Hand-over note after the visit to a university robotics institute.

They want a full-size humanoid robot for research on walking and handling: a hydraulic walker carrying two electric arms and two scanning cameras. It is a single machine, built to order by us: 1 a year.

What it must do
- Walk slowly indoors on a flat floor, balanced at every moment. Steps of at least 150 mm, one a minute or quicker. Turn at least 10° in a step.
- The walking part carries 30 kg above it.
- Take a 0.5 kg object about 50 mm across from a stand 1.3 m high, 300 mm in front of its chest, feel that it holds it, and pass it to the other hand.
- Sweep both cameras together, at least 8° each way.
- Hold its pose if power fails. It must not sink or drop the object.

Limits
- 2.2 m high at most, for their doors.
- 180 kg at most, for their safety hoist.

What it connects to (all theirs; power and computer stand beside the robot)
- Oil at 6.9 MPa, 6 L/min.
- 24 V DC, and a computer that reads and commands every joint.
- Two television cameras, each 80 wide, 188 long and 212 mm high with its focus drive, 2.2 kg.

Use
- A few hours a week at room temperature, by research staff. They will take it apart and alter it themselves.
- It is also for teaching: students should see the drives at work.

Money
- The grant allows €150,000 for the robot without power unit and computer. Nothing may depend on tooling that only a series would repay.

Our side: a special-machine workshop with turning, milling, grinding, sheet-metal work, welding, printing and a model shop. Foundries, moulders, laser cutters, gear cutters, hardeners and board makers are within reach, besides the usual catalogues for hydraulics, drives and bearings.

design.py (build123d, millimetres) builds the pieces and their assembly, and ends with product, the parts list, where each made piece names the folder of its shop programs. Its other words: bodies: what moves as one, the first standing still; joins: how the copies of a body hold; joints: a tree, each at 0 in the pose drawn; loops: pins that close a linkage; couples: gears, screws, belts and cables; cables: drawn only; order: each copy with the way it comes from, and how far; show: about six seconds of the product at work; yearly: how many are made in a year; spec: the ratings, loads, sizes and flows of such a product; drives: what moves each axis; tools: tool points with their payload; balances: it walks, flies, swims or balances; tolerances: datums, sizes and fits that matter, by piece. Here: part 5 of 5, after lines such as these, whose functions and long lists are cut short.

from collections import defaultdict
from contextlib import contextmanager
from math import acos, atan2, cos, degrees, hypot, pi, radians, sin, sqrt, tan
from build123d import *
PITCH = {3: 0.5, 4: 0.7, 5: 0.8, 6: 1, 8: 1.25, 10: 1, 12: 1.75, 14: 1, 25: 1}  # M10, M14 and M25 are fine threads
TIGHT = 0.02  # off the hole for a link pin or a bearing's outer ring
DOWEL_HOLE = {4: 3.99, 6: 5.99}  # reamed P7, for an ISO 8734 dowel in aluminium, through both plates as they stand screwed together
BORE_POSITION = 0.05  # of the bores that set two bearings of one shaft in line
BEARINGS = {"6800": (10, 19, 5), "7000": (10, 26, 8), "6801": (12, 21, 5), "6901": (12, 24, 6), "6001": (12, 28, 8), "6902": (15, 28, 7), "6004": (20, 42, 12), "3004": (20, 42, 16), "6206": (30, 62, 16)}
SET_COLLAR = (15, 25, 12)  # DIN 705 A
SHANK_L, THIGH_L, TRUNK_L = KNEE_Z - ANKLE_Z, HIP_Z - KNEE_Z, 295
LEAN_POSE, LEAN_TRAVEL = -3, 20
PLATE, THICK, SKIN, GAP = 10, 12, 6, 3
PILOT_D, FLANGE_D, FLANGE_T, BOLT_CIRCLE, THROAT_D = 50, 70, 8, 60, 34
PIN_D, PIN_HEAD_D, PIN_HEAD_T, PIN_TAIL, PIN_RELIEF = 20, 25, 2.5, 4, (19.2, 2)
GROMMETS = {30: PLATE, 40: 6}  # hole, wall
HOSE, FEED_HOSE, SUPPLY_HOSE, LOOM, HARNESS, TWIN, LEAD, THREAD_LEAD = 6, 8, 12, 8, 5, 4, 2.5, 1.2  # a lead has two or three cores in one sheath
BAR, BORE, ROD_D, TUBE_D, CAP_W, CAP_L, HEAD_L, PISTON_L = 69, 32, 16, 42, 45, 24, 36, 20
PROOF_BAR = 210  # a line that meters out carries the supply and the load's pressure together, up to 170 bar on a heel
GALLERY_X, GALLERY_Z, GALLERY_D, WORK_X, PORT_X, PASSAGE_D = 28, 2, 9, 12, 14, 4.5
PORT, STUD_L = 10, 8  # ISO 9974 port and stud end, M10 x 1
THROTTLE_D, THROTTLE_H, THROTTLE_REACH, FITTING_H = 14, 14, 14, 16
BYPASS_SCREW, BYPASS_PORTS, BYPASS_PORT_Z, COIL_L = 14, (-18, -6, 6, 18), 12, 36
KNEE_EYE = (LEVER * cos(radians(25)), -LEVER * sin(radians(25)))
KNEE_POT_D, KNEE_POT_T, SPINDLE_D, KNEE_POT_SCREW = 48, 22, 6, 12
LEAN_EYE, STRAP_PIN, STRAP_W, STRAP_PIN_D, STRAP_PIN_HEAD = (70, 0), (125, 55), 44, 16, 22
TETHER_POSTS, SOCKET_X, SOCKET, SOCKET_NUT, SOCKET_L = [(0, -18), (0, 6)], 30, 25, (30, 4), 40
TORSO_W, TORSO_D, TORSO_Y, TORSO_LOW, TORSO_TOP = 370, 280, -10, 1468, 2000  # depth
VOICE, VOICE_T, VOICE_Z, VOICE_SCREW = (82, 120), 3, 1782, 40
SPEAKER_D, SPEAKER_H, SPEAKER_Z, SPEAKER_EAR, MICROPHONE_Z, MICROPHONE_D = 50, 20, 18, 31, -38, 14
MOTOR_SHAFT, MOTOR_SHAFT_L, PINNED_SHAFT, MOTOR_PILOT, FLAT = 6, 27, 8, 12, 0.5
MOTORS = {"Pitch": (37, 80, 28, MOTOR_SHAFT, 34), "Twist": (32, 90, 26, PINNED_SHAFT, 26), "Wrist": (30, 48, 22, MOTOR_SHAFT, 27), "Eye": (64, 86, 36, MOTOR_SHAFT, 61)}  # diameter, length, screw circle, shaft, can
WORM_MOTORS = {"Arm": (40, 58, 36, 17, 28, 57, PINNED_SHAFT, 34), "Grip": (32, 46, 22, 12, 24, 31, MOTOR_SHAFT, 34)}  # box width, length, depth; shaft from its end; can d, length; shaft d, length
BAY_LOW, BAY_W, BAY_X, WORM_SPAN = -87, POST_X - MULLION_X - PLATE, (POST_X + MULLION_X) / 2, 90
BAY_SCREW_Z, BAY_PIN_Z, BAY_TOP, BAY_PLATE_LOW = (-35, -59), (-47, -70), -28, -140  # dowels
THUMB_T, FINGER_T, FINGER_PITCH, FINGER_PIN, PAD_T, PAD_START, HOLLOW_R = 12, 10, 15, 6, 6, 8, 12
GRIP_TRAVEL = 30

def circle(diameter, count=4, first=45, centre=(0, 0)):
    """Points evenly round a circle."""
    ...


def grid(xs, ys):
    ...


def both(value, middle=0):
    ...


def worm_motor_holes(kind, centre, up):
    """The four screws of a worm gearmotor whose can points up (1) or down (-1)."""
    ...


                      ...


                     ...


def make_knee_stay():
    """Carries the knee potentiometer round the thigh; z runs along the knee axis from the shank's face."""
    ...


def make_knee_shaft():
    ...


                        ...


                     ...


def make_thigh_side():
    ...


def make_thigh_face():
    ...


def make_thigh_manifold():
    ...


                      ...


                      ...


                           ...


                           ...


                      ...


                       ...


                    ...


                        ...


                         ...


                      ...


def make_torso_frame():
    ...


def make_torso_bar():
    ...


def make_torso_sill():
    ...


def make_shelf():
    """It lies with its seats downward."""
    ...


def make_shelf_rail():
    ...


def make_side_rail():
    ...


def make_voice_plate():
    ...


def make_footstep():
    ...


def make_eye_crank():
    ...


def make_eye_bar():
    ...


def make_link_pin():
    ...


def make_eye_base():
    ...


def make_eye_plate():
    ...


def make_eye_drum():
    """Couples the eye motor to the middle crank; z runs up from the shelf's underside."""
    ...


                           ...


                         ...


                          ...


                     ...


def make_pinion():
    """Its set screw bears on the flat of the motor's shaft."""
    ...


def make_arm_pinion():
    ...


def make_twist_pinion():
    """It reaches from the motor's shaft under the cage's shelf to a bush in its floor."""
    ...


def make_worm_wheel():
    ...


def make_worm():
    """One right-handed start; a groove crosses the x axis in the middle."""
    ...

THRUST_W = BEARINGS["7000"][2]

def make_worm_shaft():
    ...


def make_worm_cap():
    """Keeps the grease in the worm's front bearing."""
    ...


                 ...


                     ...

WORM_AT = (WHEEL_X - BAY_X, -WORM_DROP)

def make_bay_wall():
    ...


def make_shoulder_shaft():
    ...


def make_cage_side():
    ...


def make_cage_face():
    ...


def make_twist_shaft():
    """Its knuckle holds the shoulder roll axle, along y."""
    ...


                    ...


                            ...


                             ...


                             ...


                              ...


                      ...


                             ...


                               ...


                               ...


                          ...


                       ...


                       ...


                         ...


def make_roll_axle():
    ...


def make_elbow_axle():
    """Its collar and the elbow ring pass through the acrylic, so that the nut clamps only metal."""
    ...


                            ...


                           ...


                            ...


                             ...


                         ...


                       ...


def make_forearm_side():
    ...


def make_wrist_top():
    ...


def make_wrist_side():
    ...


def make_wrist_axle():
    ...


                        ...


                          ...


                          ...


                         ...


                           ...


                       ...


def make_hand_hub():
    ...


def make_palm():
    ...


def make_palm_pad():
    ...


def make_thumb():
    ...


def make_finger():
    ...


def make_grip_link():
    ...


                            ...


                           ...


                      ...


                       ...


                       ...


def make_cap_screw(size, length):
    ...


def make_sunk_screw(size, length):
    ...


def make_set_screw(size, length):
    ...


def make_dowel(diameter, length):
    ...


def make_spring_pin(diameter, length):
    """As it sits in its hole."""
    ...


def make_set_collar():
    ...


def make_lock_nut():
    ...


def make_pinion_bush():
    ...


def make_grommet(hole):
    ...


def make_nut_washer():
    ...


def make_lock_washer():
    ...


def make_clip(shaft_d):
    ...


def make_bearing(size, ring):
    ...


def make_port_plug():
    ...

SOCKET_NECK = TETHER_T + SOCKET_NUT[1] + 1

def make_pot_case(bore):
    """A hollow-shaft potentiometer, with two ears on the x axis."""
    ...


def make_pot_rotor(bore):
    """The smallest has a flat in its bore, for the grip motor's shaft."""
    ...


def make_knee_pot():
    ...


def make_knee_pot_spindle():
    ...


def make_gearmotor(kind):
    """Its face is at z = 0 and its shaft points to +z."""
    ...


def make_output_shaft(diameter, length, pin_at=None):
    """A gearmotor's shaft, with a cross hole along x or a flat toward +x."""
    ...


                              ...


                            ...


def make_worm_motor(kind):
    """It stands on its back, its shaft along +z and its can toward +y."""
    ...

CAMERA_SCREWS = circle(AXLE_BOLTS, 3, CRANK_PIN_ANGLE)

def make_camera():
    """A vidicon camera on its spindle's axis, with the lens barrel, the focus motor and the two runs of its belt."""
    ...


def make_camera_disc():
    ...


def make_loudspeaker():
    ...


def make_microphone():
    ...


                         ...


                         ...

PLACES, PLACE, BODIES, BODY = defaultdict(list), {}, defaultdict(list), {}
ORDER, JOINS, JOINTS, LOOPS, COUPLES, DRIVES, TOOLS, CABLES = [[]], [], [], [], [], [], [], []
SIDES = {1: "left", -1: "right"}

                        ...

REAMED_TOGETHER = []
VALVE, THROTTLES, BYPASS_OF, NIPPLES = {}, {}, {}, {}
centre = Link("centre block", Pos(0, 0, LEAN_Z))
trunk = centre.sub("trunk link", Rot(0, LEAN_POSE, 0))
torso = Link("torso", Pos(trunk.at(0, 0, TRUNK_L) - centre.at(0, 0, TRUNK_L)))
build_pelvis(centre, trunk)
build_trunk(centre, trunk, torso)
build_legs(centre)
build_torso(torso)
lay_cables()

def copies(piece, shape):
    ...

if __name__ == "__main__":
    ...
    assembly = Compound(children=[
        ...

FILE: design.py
        *copies("Sole pin", make_sole_pin()),  # Sole pin
        *copies("Thigh side", make_thigh_side()),  # Thigh side
        *copies("Knee post", make_knee_post()),  # Knee post
        *copies("Hip outer post", make_hip_outer_post()),  # Hip outer post
        *copies("Thigh tie", make_thigh_tie()),  # Thigh tie
        *copies("Thigh manifold", make_thigh_manifold()),  # Thigh manifold
        *copies("Port plug", make_port_plug()),  # Port plug
        *copies("Hip sleeve", make_hip_sleeve()),  # Hip sleeve
        *copies("Knee bush", make_knee_bush()),  # Knee bush
        *copies("Knee collar", make_knee_collar()),  # Knee collar
        *copies("Hip inner post", make_hip_inner_post()),  # Hip inner post
        *copies("Thigh face", make_thigh_face()),  # Thigh face
        *copies("Knee shaft", make_knee_shaft()),  # Knee shaft
        *copies("Knee pin", make_knee_pin()),  # Knee pin
        *copies("Knee potentiometer", make_knee_pot()),  # Knee potentiometer
        *copies("Knee potentiometer spindle", make_knee_pot_spindle()),  # Knee potentiometer spindle
        *copies("Knee stay", make_knee_stay()),  # Knee stay
        *copies("Hip shaft", make_hip_shaft()),  # Hip shaft
        *copies("Hip pin", make_hip_pin()),  # Hip pin
        *copies("Waist sleeve", make_waist_sleeve()),  # Waist sleeve
        *copies("Waist shaft", make_waist_shaft()),  # Waist shaft
        *copies("Waist pin", make_waist_pin()),  # Waist pin
        *copies("Shelf", make_shelf()),  # Shelf
        *copies("Grommet 40", make_grommet(40)),  # Grommet 40
        *copies("Eye base", make_eye_base()),  # Eye base
        *copies("Potentiometer 10", make_pot_case(10)),  # Potentiometer 10
        *copies("Potentiometer 10 rotor", make_pot_rotor(10)),  # Potentiometer 10 rotor
        *copies("Eye post", make_eye_post()),  # Eye post
        *copies("Eye drum", make_eye_drum()),  # Eye drum
        *copies("Eye plate", make_eye_plate()),  # Eye plate
        *copies("Eye motor", make_gearmotor("Eye")),  # Eye motor
        *copies("Eye motor shaft", make_output_shaft(MOTOR_SHAFT, MOTOR_SHAFT_L)),  # Eye motor shaft
        *copies("Crank sleeve", make_crank_sleeve()),  # Crank sleeve
        *copies("Eye crank", make_eye_crank()),  # Eye crank
        *copies("Footstep post", make_footstep_post()),  # Footstep post
        *copies("Camera", make_camera()),  # Camera
        *copies("Camera disc", make_camera_disc()),  # Camera disc
        *copies("Camera spindle", make_camera_spindle()),  # Camera spindle
        *copies("Footstep", make_footstep()),  # Footstep
        *copies("Eye bar", make_eye_bar()),  # Eye bar
        *copies("Link pin", make_link_pin()),  # Link pin
        *copies("Shelf rail", make_shelf_rail()),  # Shelf rail
        *copies("Side rail", make_side_rail()),  # Side rail
        *copies("Torso sill", make_torso_sill()),  # Torso sill
        *copies("Torso frame", make_torso_frame()),  # Torso frame
        *copies("Voice plate", make_voice_plate()),  # Voice plate
        *copies("Loudspeaker", make_loudspeaker()),  # Loudspeaker
        *copies("Microphone", make_microphone()),  # Microphone
        *copies("Torso bar", make_torso_bar()),  # Torso bar
        *copies("Gear", make_gear()),  # Gear
        *copies("Arm gear", make_arm_gear()),  # Arm gear
        *copies("Left motor plate", make_left_motor_plate()),  # Left motor plate
        *copies("Pitch motor", make_gearmotor("Pitch")),  # Pitch motor
        *copies("Pitch motor shaft", make_output_shaft(MOTOR_SHAFT, MOTOR_SHAFT_L)),  # Pitch motor shaft
        *copies("Pinion", make_pinion()),  # Pinion
        *copies("Worm", make_worm()),  # Worm
        *copies("Worm shaft", make_worm_shaft()),  # Worm shaft
        *copies("Worm cap", make_worm_cap()),  # Worm cap
        *copies("Bay tie", make_bay_tie()),  # Bay tie
        *copies("Shoulder ring", make_shoulder_ring()),  # Shoulder ring
        *copies("Set collar", make_set_collar()),  # Set collar
        *copies("Arm board spacer", make_arm_board_spacer()),  # Arm board spacer
        *copies("Arm board", make_arm_board()),  # Arm board
        *copies("Left worm plate", make_left_worm_plate()),  # Left worm plate
        *copies("Worm wheel", make_worm_wheel()),  # Worm wheel
        *copies("Wheel inner sleeve", make_wheel_inner_sleeve()),  # Wheel inner sleeve
        *copies("Wheel outer sleeve", make_wheel_outer_sleeve()),  # Wheel outer sleeve
        *copies("Bay wall", make_bay_wall()),  # Bay wall
        *copies("Potentiometer 12", make_pot_case(12)),  # Potentiometer 12
        *copies("Potentiometer 12 rotor", make_pot_rotor(12)),  # Potentiometer 12 rotor
        *copies("Potentiometer 15", make_pot_case(15)),  # Potentiometer 15
        *copies("Potentiometer 15 rotor", make_pot_rotor(15)),  # Potentiometer 15 rotor
        *copies("Potentiometer 6", make_pot_case(6)),  # Potentiometer 6
        *copies("Potentiometer 6 rotor", make_pot_rotor(6)),  # Potentiometer 6 rotor
        *copies("Right motor plate", make_right_motor_plate()),  # Right motor plate
        *copies("Right worm plate", make_right_worm_plate()),  # Right worm plate
        *copies("Shoulder shaft", make_shoulder_shaft()),  # Shoulder shaft
        *copies("Cage shelf", make_cage_shelf()),  # Cage shelf
        *copies("Twist motor", make_gearmotor("Twist")),  # Twist motor
        *copies("Twist motor shaft", make_twist_motor_shaft()),  # Twist motor shaft
        *copies("Arm pinion", make_arm_pinion()),  # Arm pinion
        *copies("Twist pinion", make_twist_pinion()),  # Twist pinion
        *copies("Pinion bush", make_pinion_bush()),  # Pinion bush
        *copies("Twist sleeve", make_twist_sleeve()),  # Twist sleeve
        *copies("Cage floor", make_cage_floor()),  # Cage floor
        *copies("Cage side", make_cage_side()),  # Cage side
        *copies("Cage face", make_cage_face()),  # Cage face
        *copies("Upper arm rear", make_upper_arm_rear()),  # Upper arm rear
        *copies("Arm motor", make_worm_motor("Arm")),  # Arm motor
        *copies("Arm motor shaft", make_arm_motor_shaft()),  # Arm motor shaft
        *copies("Elbow motor side", make_elbow_motor_side()),  # Elbow motor side
        *copies("Elbow ring", make_elbow_ring()),  # Elbow ring
        *copies("Elbow sleeve", make_elbow_sleeve()),  # Elbow sleeve
        *copies("Elbow gear side", make_elbow_gear_side()),  # Elbow gear side
        *copies("Twist shaft", make_twist_shaft()),  # Twist shaft
        *copies("Roll axle", make_roll_axle()),  # Roll axle
        *copies("Upper arm front", make_upper_arm_front()),  # Upper arm front
        *copies("Forearm side", make_forearm_side()),  # Forearm side
        *copies("Elbow axle", make_elbow_axle()),  # Elbow axle
        *copies("Forearm tie", make_forearm_tie()),  # Forearm tie
        *copies("Forearm shelf", make_forearm_shelf()),  # Forearm shelf
        *copies("Wrist motor", make_gearmotor("Wrist")),  # Wrist motor
        *copies("Wrist motor shaft", make_output_shaft(MOTOR_SHAFT, MOTOR_SHAFT_L)),  # Wrist motor shaft
        *copies("Forearm sleeve", make_forearm_sleeve()),  # Forearm sleeve
        *copies("Forearm floor", make_forearm_floor()),  # Forearm floor
        *copies("Wrist top", make_wrist_top()),  # Wrist top
        *copies("Forearm axle", make_forearm_axle()),  # Forearm axle
        *copies("Wrist side", make_wrist_side()),  # Wrist side
        *copies("Wrist ring", make_wrist_ring()),  # Wrist ring
        *copies("Hand motor side", make_hand_motor_side()),  # Hand motor side
        *copies("Grip motor", make_worm_motor("Grip")),  # Grip motor
        *copies("Grip motor shaft", make_output_shaft(*WORM_MOTORS["Grip"][-2:])),  # Grip motor shaft
        *copies("Thumb", make_thumb()),  # Thumb
        *copies("Touch switch", make_touch_switch()),  # Touch switch
        *copies("Thumb switch", make_thumb_switch()),  # Thumb switch
        *copies("Thumb pad", make_thumb_pad()),  # Thumb pad
        *copies("Grip link", make_grip_link()),  # Grip link
        *copies("Finger", make_finger()),  # Finger
        *copies("Finger pad", make_finger_pad()),  # Finger pad
        *copies("Hand hub", make_hand_hub()),  # Hand hub
        *copies("Palm", make_palm()),  # Palm
        *copies("Palm pad", make_palm_pad()),  # Palm pad
        *copies("Hand open side", make_hand_open_side()),  # Hand open side
        *copies("Finger pin", make_finger_pin()),  # Finger pin
        *copies("Wrist axle", make_wrist_axle()),  # Wrist axle
        *copies("Bearing 6001 inner", make_bearing("6001", "inner")),  # Bearing 6001 inner
        *copies("Bearing 6001 outer", make_bearing("6001", "outer")),  # Bearing 6001 outer
        *copies("Bearing 6004 inner", make_bearing("6004", "inner")),  # Bearing 6004 inner
        *copies("Bearing 6004 outer", make_bearing("6004", "outer")),  # Bearing 6004 outer
        *copies("Bearing 6206 inner", make_bearing("6206", "inner")),  # Bearing 6206 inner
        *copies("Bearing 6206 outer", make_bearing("6206", "outer")),  # Bearing 6206 outer
        *copies("Bearing 6800 inner", make_bearing("6800", "inner")),  # Bearing 6800 inner
        *copies("Bearing 6800 outer", make_bearing("6800", "outer")),  # Bearing 6800 outer
        *copies("Bearing 6801 inner", make_bearing("6801", "inner")),  # Bearing 6801 inner
        *copies("Bearing 6801 outer", make_bearing("6801", "outer")),  # Bearing 6801 outer
        *copies("Bearing 6901 inner", make_bearing("6901", "inner")),  # Bearing 6901 inner
        *copies("Bearing 6901 outer", make_bearing("6901", "outer")),  # Bearing 6901 outer
        *copies("Bearing 6902 inner", make_bearing("6902", "inner")),  # Bearing 6902 inner
        *copies("Bearing 6902 outer", make_bearing("6902", "outer")),  # Bearing 6902 outer
        *copies("Bearing 7000 inner", make_bearing("7000", "inner")),  # Bearing 7000 inner
        *copies("Bearing 7000 outer", make_bearing("7000", "outer")),  # Bearing 7000 outer
        *copies("Bearing 3004 inner", make_bearing("3004", "inner")),  # Bearing 3004 inner
        *copies("Bearing 3004 outer", make_bearing("3004", "outer")),  # Bearing 3004 outer
        *copies("Cap screw M3x5", make_cap_screw(3, 5)),  # Cap screw M3x5
        *copies("Cap screw M3x6", make_cap_screw(3, 6)),  # Cap screw M3x6
        *copies("Cap screw M3x8", make_cap_screw(3, 8)),  # Cap screw M3x8
        *copies("Cap screw M3x10", make_cap_screw(3, 10)),  # Cap screw M3x10
        *copies("Cap screw M3x12", make_cap_screw(3, 12)),  # Cap screw M3x12
        *copies("Cap screw M3x16", make_cap_screw(3, 16)),  # Cap screw M3x16
        *copies("Cap screw M3x20", make_cap_screw(3, 20)),  # Cap screw M3x20
        *copies("Cap screw M3x30", make_cap_screw(3, 30)),  # Cap screw M3x30
        *copies("Cap screw M4x10", make_cap_screw(4, 10)),  # Cap screw M4x10
        *copies("Cap screw M4x12", make_cap_screw(4, 12)),  # Cap screw M4x12
        *copies("Cap screw M4x20", make_cap_screw(4, 20)),  # Cap screw M4x20
        *copies("Cap screw M4x30", make_cap_screw(4, 30)),  # Cap screw M4x30
        *copies("Cap screw M5x16", make_cap_screw(5, 16)),  # Cap screw M5x16
        *copies("Cap screw M5x20", make_cap_screw(5, 20)),  # Cap screw M5x20
        *copies("Cap screw M5x25", make_cap_screw(5, 25)),  # Cap screw M5x25
        *copies("Cap screw M5x30", make_cap_screw(5, 30)),  # Cap screw M5x30
        *copies("Cap screw M5x40", make_cap_screw(5, 40)),  # Cap screw M5x40
        *copies("Cap screw M6x16", make_cap_screw(6, 16)),  # Cap screw M6x16
        *copies("Cap screw M6x20", make_cap_screw(6, 20)),  # Cap screw M6x20
        *copies("Cap screw M6x40", make_cap_screw(6, 40)),  # Cap screw M6x40
        *copies("Cap screw M8x25", make_cap_screw(8, 25)),  # Cap screw M8x25
        *copies("Cap screw M12x25", make_cap_screw(12, 25)),  # Cap screw M12x25
        *copies("Clip 5", make_clip(FINGER_PIN)),  # Clip 5
        *copies("Clip 12", make_clip(STRAP_PIN_D)),  # Clip 12
        *copies("Clip 15", make_clip(PIN_D)),  # Clip 15
        *copies("Dowel 4x16", make_dowel(4, 16)),  # Dowel 4x16
        *copies("Dowel 4x20", make_dowel(4, 20)),  # Dowel 4x20
        *copies("Dowel 4x55", make_dowel(4, 55)),  # Dowel 4x55
        *copies("Dowel 6x20", make_dowel(6, 20)),  # Dowel 6x20
        *copies("Dowel 6x40", make_dowel(6, 40)),  # Dowel 6x40
        *copies("Spring pin 3x14", make_spring_pin(3, 14)),  # Spring pin 3x14
        *copies("Spring pin 3x20", make_spring_pin(3, 20)),  # Spring pin 3x20
        *copies("Spring pin 4x22", make_spring_pin(4, 22)),  # Spring pin 4x22
        *copies("Spring pin 4x26", make_spring_pin(4, 26)),  # Spring pin 4x26
        *copies("Spring pin 4x30", make_spring_pin(4, 30)),  # Spring pin 4x30
        *copies("Lock nut M8", make_lock_nut()),  # Lock nut M8
        *copies("Set screw M4x5", make_set_screw(4, 5)),  # Set screw M4x5

        *copies("Set screw M4x8", make_set_screw(4, 8)),  # Set screw M4x8
        *copies("Set screw M4x10", make_set_screw(4, 10)),  # Set screw M4x10
        *copies("Set screw M6x6", make_set_screw(6, 6)),  # Set screw M6x6
        *copies("Set screw M6x12", make_set_screw(6, 12)),  # Set screw M6x12
        *copies("Sunk screw M3x10", make_sunk_screw(3, 10)),  # Sunk screw M3x10
        *copies("Sunk screw M3x12", make_sunk_screw(3, 12)),  # Sunk screw M3x12
        *copies("Sunk screw M3x16", make_sunk_screw(3, 16)),  # Sunk screw M3x16
        *copies("Sunk screw M4x12", make_sunk_screw(4, 12)),  # Sunk screw M4x12
        *copies("Sunk screw M4x16", make_sunk_screw(4, 16)),  # Sunk screw M4x16
        *copies("Sunk screw M4x25", make_sunk_screw(4, 25)),  # Sunk screw M4x25
        *copies("Sunk screw M6x20", make_sunk_screw(6, 20)),  # Sunk screw M6x20
        *copies("Sunk screw M8x20", make_sunk_screw(8, 20)),  # Sunk screw M8x20
        *copies("Lock washer M5", make_lock_washer()),  # Lock washer M5
        *copies("Washer M8", make_nut_washer()),  # Washer M8
    ])


def made(material, finish, names):
    return {name: {"folder": name.lower().replace(" ", "_"), "material": material, "finish": finish} for name in names.split(", ")}


def thread(male, size, start, end):
    return {"male": male, "d": size, "pitch": PITCH[size], "from": start, "to": end}


def threaded(size, points, z0, z1):
    return [thread(False, size, (*point, z0), (*point, z1)) for point in points]


def unit(bought, *parts):
    """The parts (name, finish, grams, threads) of one bought unit."""
    return {name: {"bought": bought, "finish": finish, "grams": grams, **({"threads": threads[0]} if threads else {})} for name, finish, grams, *threads in parts}


def standard(name):
    kind, _, size = name.rpartition(" ")
    if name.startswith("Bearing"):
        return {"bought": "BEARING " + name.split()[1]}
    if kind == "Dowel":
        diameter, length = map(int, size.split("x"))
        return {"bought": f"hardened dowel pin ISO 8734, {diameter} m6 x {length}", "finish": "steel", "material": "bearing steel 100Cr6", "grams": round(0.0062 * diameter**2 * length, 1)}
    if kind == "Spring pin":
        diameter, length = map(int, size.split("x"))
        return {"bought": f"heavy-duty coiled spring pin ISO 8748, {diameter} x {length}", "finish": "steel", "material": "spring steel", "grams": round(0.005 * diameter**2 * length, 1)}
    return {"bought": {"Cap screw": "ISO4762", "Sunk screw": "ISO10642", "Set screw": "ISO4026", "Clip": "DIN6799", "Lock nut": "ISO7040", "Washer": "ISO7089"}[kind] + " " + size}


def gearmotor(kind, rating, grams, finish="steel"):
    return unit(f"DC gear motor 24 V {rating}", (f"{kind} motor", finish, grams, threaded(3, circle(MOTORS[kind][2], 2, 0), 0, -10)), (f"{kind} motor shaft", "steel", 10))


PIECES = {
    **made("aluminium 7075-T6", "aluminium",
           "Sole, Foot end, Left foot side, Right foot side, Foot lug, Foot cheek, Foot bulkhead, Foot upright, Shank side, Shank face, Thigh side, Thigh face, Block side, Hip bar, Block rib, Block wall, Waist ear, Beam end, "
           "Waist bracket, Centre front, Centre face, Centre rear, Centre side, Waist arm, Trunk plate, Strap, Pedestal plate, Pedestal deck"),
    **made("aluminium 6061-T6", "aluminium",
           "Bearing housing, Leg bearing housing, Bay tie, Worm cap, Shank tie, Thigh tie, Trunk tie, Torso pillar, Tether plate, Tether spacer, Feed manifold, Block manifold, Board spacer, Arm board spacer, "
           "Strap spacer, Torso frame, Torso bar, Torso sill, Voice plate, Footstep, Footstep post, "
           "Eye crank, Eye bar, Eye base, Eye plate, Eye post, Bay wall, Left worm plate, Right worm plate, Left motor plate, Right motor plate, Cage side, Cage face, Cage shelf, Cage floor, "
           "Upper arm front, Upper arm rear, Elbow gear side, Elbow motor side, Hand motor side, Hand open side, Hand hub, Palm, Crank sleeve, Wheel inner sleeve, "
           "Wheel outer sleeve, Shoulder ring, Twist sleeve, Elbow sleeve, Forearm sleeve, Wrist ring"),
    **made("aluminium 6061-T6", "#3a3436 paint", "Shelf, Shelf rail, Side rail"),
    **made("aluminium 6061-T6", "#d8d0b0 paint", "Thigh manifold"),
    **made("aluminium 6061-T6", "#c9ab7c paint", "Thumb, Finger"),
    **made("aluminium 6061-T6", "black anodised aluminium", "Foot bearing housing"),
    **made("aluminium 5052-H32", "aluminium", "Knee stay"),
    **made("alloy steel 42CrMo4", "steel",
           "Ankle shaft, Knee shaft, Hip shaft, Waist shaft, Lean shaft, Pedestal shaft, Sole pin, Ankle pin, Knee pin, Hip pin, Waist pin, Lean pin, Strap lower pin, Strap upper pin, "
           "Shoulder shaft, Twist shaft, Roll axle, Elbow axle, Forearm axle, Wrist axle, Camera spindle, Worm shaft, Gear, Arm gear, Pinion, Arm pinion, Twist pinion, "
           "End washer, Waist washer, Post washer, Ankle post, Knee post, Long post, Hip inner post, Hip outer post"),
    **made("alloy steel 42CrMo4", "blackened steel", "Sole shaft, Sole washer"),
    **made("steel C45", "steel", "Bush, Knee bush, Lean bush, Waist shim, Waist ring, Waist sleeve, Eye drum, Elbow ring, Link pin, Finger pin, Grip link"),
    **made("mild steel S235", "steel", "Rotor sleeve, Ankle sleeve, Hip sleeve, Lean sleeve, Pedestal sleeve, Pedestal ring"),
    **made("mild steel S235", "blackened steel", "Knee sleeve"),
    **made("phosphor bronze", "bronze", "Strap washer"),
    **made("acetal (POM)", "#e6e2d0 plastic", "Knee collar"),
    **made("acrylic", "clear", "Forearm side, Forearm tie, Forearm shelf, Forearm floor, Wrist top, Wrist side"),
    **made("rubber", "#d2ae4c rubber", "Palm pad, Thumb pad, Finger pad"),
    **made("FR4", "green plastic", "Valve board, Arm board"),
    **{name: standard(name) for name in PLACES if name.startswith(("Cap screw", "Sunk screw", "Set screw", "Dowel", "Spring pin", "Clip", "Lock nut", "Washer", "Bearing 60", "Bearing 68", "Bearing 69"))},
    **unit("double-row angular-contact ball bearing 3004, 20 x 42 x 16, C0 9.6 kN", ("Bearing 3004 outer", "steel", 60), ("Bearing 3004 inner", "steel", 30)),
    **unit("angular-contact ball bearing 7000 A, 10 x 26 x 8, C0 2.6 kN, fitted face to face", ("Bearing 7000 outer", "steel", 13), ("Bearing 7000 inner", "steel", 6)),
    "Worm": {"bought": "stock worm, module 2, one right-hand start, pitch diameter 28, bore 14, case-hardened and ground", "finish": "steel", "material": "case-hardening steel 16MnCr5", "grams": 140},
    "Worm wheel": {"bought": "stock throated worm wheel, module 2, 36 teeth, bore 15, tin bronze CuSn12", "finish": "bronze", "material": "phosphor bronze", "grams": 530},
    **unit("set collar DIN 705 A, 15 x 25 x 12", ("Set collar", "steel", 28, [thread(False, 6, (SET_COLLAR[1] / 2, 0, SET_COLLAR[2] / 2), (SET_COLLAR[0] / 2, 0, SET_COLLAR[2] / 2))])),
    **unit("deep groove ball bearing 6206, 30 x 62 x 16", ("Bearing 6206 outer", "steel", 130), ("Bearing 6206 inner", "steel", 70)),
    **unit("double-rod hydraulic cylinder 32/16 x 60, 21 MPa, head trunnion, PTFE-lined rod eye", ("Leg cylinder", "blackened steel", 1400), ("Leg cylinder rod", "chrome", 560)),
    **unit("double-rod hydraulic cylinder 32/16 x 42, 21 MPa, tail trunnion, PTFE-lined rod eye", ("Short cylinder", "blackened steel", 1300), ("Short cylinder rod", "chrome", 500)),
    **unit("4/3 closed-centre solenoid poppet valve 24 V 8 W, 21 MPa, leak-free, with port O-rings", ("Solenoid valve", "#d8d0b0 paint", 950)),
    **unit("2/2 solenoid poppet valve 24 V 8 W, leak-free both ways and closed without power, 21 MPa", ("Bypass valve", "zinc steel", 600, threaded(5, grid(both(BYPASS_SCREW), [0]), 0, 12))),
    **unit("adjustable throttle-check banjo M10 x 1, 21 MPa, crimped to its 21 MPa hose", ("Throttle check", "zinc steel", 25, [thread(True, PORT, (0, 0, 0), (0, 0, -STUD_L))])),
    **unit("swivel hose end M10 x 1 with bonded seal, 21 MPa, crimped to its 21 MPa hose", ("Hose nipple", "zinc steel", 14, [thread(True, PORT, (0, 0, 0), (0, 0, -STUD_L))])),
    **unit("port plug M10 x 1 with bonded seal", ("Port plug", "zinc steel", 7, [thread(True, PORT, (0, 0, 0), (0, 0, -STUD_L))])),
    **unit("keyed circular connector, 66 poles of 5 A, M25 x 1, with its plug and cable clamp", ("Tether socket", "aluminium", 70, [thread(True, SOCKET, (0, 0, 0), (0, 0, -SOCKET_NECK))])),
    **unit("jam nut M25 x 1", ("Tether nut", "aluminium", 4, threaded(SOCKET, [(0, 0)], 0, SOCKET_NUT[1]))),
    **unit("wedge-locking washer pair DIN 25201, M5, 5.4 x 9 x 1.8", ("Lock washer M5", "zinc steel", 0.5)),
    **unit("PTFE-lined wrapped bush ISO 3547, 12 x 14 x 10", ("Trunnion bush", "steel", 3)),
    **unit("PTFE-lined wrapped bush ISO 3547, 8 x 10 x 6", ("Pinion bush", "steel", 1)),
    **{f"Grommet {hole}": {"bought": f"NBR grommet for a hole of {hole} in {wall} mm", "finish": "black rubber", "material": "rubber", "grams": 7} for hole, wall in GROMMETS.items()},
    **{f"P-clip {size}": {"bought": f"nylon P-clip for {size} mm cable, hole for M4", "finish": "black plastic", "material": "PA6", "grams": 0.5} for size in (HARNESS, LOOM)},
    **{name: part for bore, grams in {6: 6, 10: 8, 12: 8, 15: 12, 20: 50, 30: 70}.items() for name, part in unit(
        f"hollow-shaft potentiometer 5 k, bore {bore}", (f"Potentiometer {bore}", "aluminium", grams), (f"Potentiometer {bore} rotor", "steel", grams // 2)).items()},
    **unit("wire-wound potentiometer 5 k, 6 mm spindle", ("Knee potentiometer", "aluminium", 90, threaded(3, grid(both(KNEE_POT_SCREW), [0]), KNEE_POT_T, KNEE_POT_T - 8)), ("Knee potentiometer spindle", "steel", 5)),
    **gearmotor("Pitch", "25 W, planetary, 1 Nm at 240 rpm", 380),
    **gearmotor("Twist", "8 W, planetary, 7 Nm at 10 rpm, with a 1.5 W power-off spring brake", 390),
    **gearmotor("Wrist", "2 W, 1 Nm at 15 rpm, with a 1.5 W power-off spring brake", 145),
    **gearmotor("Eye", "1 W, 1 Nm at 3.3 rpm", 750, "#7f95ac paint"),
    **unit("self-locking DC worm gear motor 24 V 12 W, 6 Nm at 7.5 rpm, output shaft on two ball bearings", ("Arm motor", "steel", 360, threaded(4, worm_motor_holes("Arm", (0, 0), 1), 0, 10)), ("Arm motor shaft", "steel", 15)),
    **unit("self-locking DC worm gear motor 24 V 1.5 W, 1.5 Nm at 2.5 rpm", ("Grip motor", "steel", 150, threaded(3, worm_motor_holes("Grip", (0, 0), 1), 0, 10)), ("Grip motor shaft", "steel", 8)),
    **unit("vidicon television camera 12 V 8 W with motor-focused C-mount lens", ("Camera", "#35303a paint", 2200, threaded(3, CAMERA_SCREWS, 0, 8)), ("Camera disc", "white plastic", 15)),
    **unit("loudspeaker 8 ohm 1 W, 50 mm", ("Loudspeaker", "black plastic", 60)),
    **unit("dynamic microphone M14 x 1", ("Microphone", "black plastic", 30, [thread(True, MICROPHONE_D, (0, 0, 0), (0, 0, -VOICE_T - 3))])),
    **unit("tape touch switch 10 wide, 10 V 10 mA, cut to length and bent round the finger", ("Touch switch", "#d2ae4c plastic", 2)),
    **unit("tape touch switch 12 wide, 10 V 10 mA, cut to length and bent round the thumb", ("Thumb switch", "#d2ae4c plastic", 2)),
}


def leg(side, *angles):
    return {f"{side} {joint}": angle for joint, angle in zip(("hip", "knee", "ankle", "sole", "waist"), angles)}


def arms(*angles):
    return {f"{side} {joint}": angle for side in SIDES.values() for joint, angle in zip(("shoulder pitch", "shoulder roll", "arm twist", "elbow", "forearm twist", "wrist"), angles)}


def in_line(datums, *bores):
    """Close positions for bores (diameter, x, y) that the mill finishes in one holding."""
    return {"datums": datums, "features": [{"at": [x, y, 0], "d": diameter, "position": BORE_POSITION} for diameter, x, y in bores]}


def bay_plate_tolerances(hand):
    seat_at = (hand * WORM_AT[0], WORM_AT[1], PLATE / 2 - THRUST_W / 2)
    pins = [(side * (BAY_W - PLATE) / 2, z, 0) for side in (-1, 1) for z in BAY_PIN_Z]
    return {"datums": [(0, BAY_TOP - PLATE / 2, PLATE / 2), (BAY_W / 2, BAY_PLATE_LOW + PLATE, 0), (0, BAY_TOP, 0)],
            "features": [{"at": seat_at, "d": BEARINGS["7000"][1] - TIGHT, "position": BORE_POSITION}, *({"at": at, "d": DOWEL_HOLE[4], "position": BORE_POSITION} for at in pins)]}


product = {
    "name": "Humanoid robot",
    "yearly": 1,
    "pieces": PIECES,
    "bodies": dict(BODIES),
    "joins": JOINS,
    "joints": JOINTS,
    "loops": LOOPS,
    "couples": COUPLES,
    "drives": DRIVES,
    "tools": TOOLS,
    "balances": True,
    # The power unit, the supplies and the minicomputer stand beside the robot, outside its barrier; two hoses and two tethers reach it under the pelvis, one tether for each side.
    # Oil, 6.9 MPa, 6 L/min: feed manifold (lean), block manifolds (waist, hip), thigh manifolds (knee, ankle, sole). Each valve feeds its cylinder
    #   through two throttle-checks; the hip's and the ankle's hoses pass a bypass valve. Without power all valves shut, and the trapped oil holds the pose.
    # The waist's throttle-checks meter in, so it turns only in the direction in which it pushes its load, or with the pelvis level; all others meter out.
    #   All that lies between a valve and its cylinder is rated 21 MPa. Both kinds of throttle-check are listed as one part
    # 24 V, 3 A a side, through a 5 A fuse on each valve board: one BC817-40 and one clamp diode for each 0.33 A coil. The leg loom takes the three thigh
    #   valves and both bypass valves; the waist, hip and lean valves have leads of their own, the lean valve from the left board.
    # 24 V, 7 A a side at peak, on two tether poles each way and through a 10 A fuse on each arm board: one DRV8874 for each motor, limited to its peak:
    #   pitch 2.4 A on a lead of its own; arm twist, roll and elbow 1.1 A, forearm twist and wrist 0.35 A and grip 0.27 A in the arm's harness.
    #   The three spring brakes of an arm (0.2 A in all) hang on the same rail, in the same harness: they close when it drops. The inputs have a ground pole of their own.
    # 10 V, 60 mA reference: 26 potentiometers and 10 touch switches, in the same looms, through the boards to the controller's comparators.
    # 12 V, 1.5 A, fused in the controller: the cameras with their focus motors, each on its own cable with the video line. The eye motor (24 V, 0.1 A,
    #   driver and fuse in the controller) and its potentiometer branch off the right camera cable, the loudspeaker and the microphone off the left one.
    # The stop button on the controller and the switch on the barrier's gate, in series, drop the contactor of the pump and of both 24 V rails, and dump the accumulator.
    "cables": CABLES,
    "tolerances": {
        "together": REAMED_TOGETHER,
        "Shank side": in_line([(0, -SHANK_L / 2, PLATE / 2), (PILOT_D / 2, 0, 0), (PILOT_D / 2, -SHANK_L, 0)], (PILOT_D, 0, 0), (PILOT_D, 0, -SHANK_L), (PIN_D, *KNEE_EYE)),
        **{name: bay_plate_tolerances(hand) for name, hand in (("Left worm plate", -1), ("Right worm plate", 1), ("Left motor plate", 1), ("Right motor plate", -1))},
    },
    "order": ORDER[0],
    "show": [
        {"move": {**arms(15, 20, 0, 65, 0, -15), "eyes": -9}, "seconds": 0.8},
        {"move": {"lean": -LEAN_TRAVEL - LEAN_POSE, **arms(25, 20, -15, 70, 30, -20), "eyes": 9}, "seconds": 0.6},
        {"move": {**leg("left", 24, 48, 20, 8, 6), "left grip": GRIP_TRAVEL}, "seconds": 0.8},
        {"move": {**leg("left", 18, 8, -10, 0, 0), **arms(40, 12, -32, 55, -15, -10), "eyes": 0}, "seconds": 0.7},
        {"move": {**leg("left", 0, 0, 0, 0, 0), "right grip": GRIP_TRAVEL}, "seconds": 0.5},
        {"move": {"lean": LEAN_TRAVEL - LEAN_POSE, "left grip": 0}, "seconds": 0.8},
        {"move": {**leg("right", 24, 48, 20, 8, 6)}, "seconds": 0.7},
        {"move": {**leg("right", 18, 8, -10, 0, 0), **arms(20, 30, 10, 80, 45, 10), "eyes": -6}, "seconds": 0.7},
        {"move": {**leg("right", 0, 0, 0, 0, 0)}, "seconds": 0.5},
        {"move": {"lean": 0, **arms(5, 10, 0, 20, 0, 0), "right grip": 0, "eyes": 0}, "seconds": 0.7},
    ],
    "spec": {
        "grams": 160000,
        "size": [None, None, TORSO_TOP],
        "volts": 24,
        "loads": [{"in": copy, "bar": PROOF_BAR} for copy in ("Feed manifold-1", "Block manifold-1", "Thigh manifold-1")],
        "flows": [{"of": "oil", "bar": BAR, "in": spot(low, 0, 0, -FITTING_H), "out": spot(top, 0, 0, -FITTING_H), "bore": PASSAGE_D}
                  for low, top in zip(NIPPLES["left block", False], NIPPLES["left block", True])],
    },
}
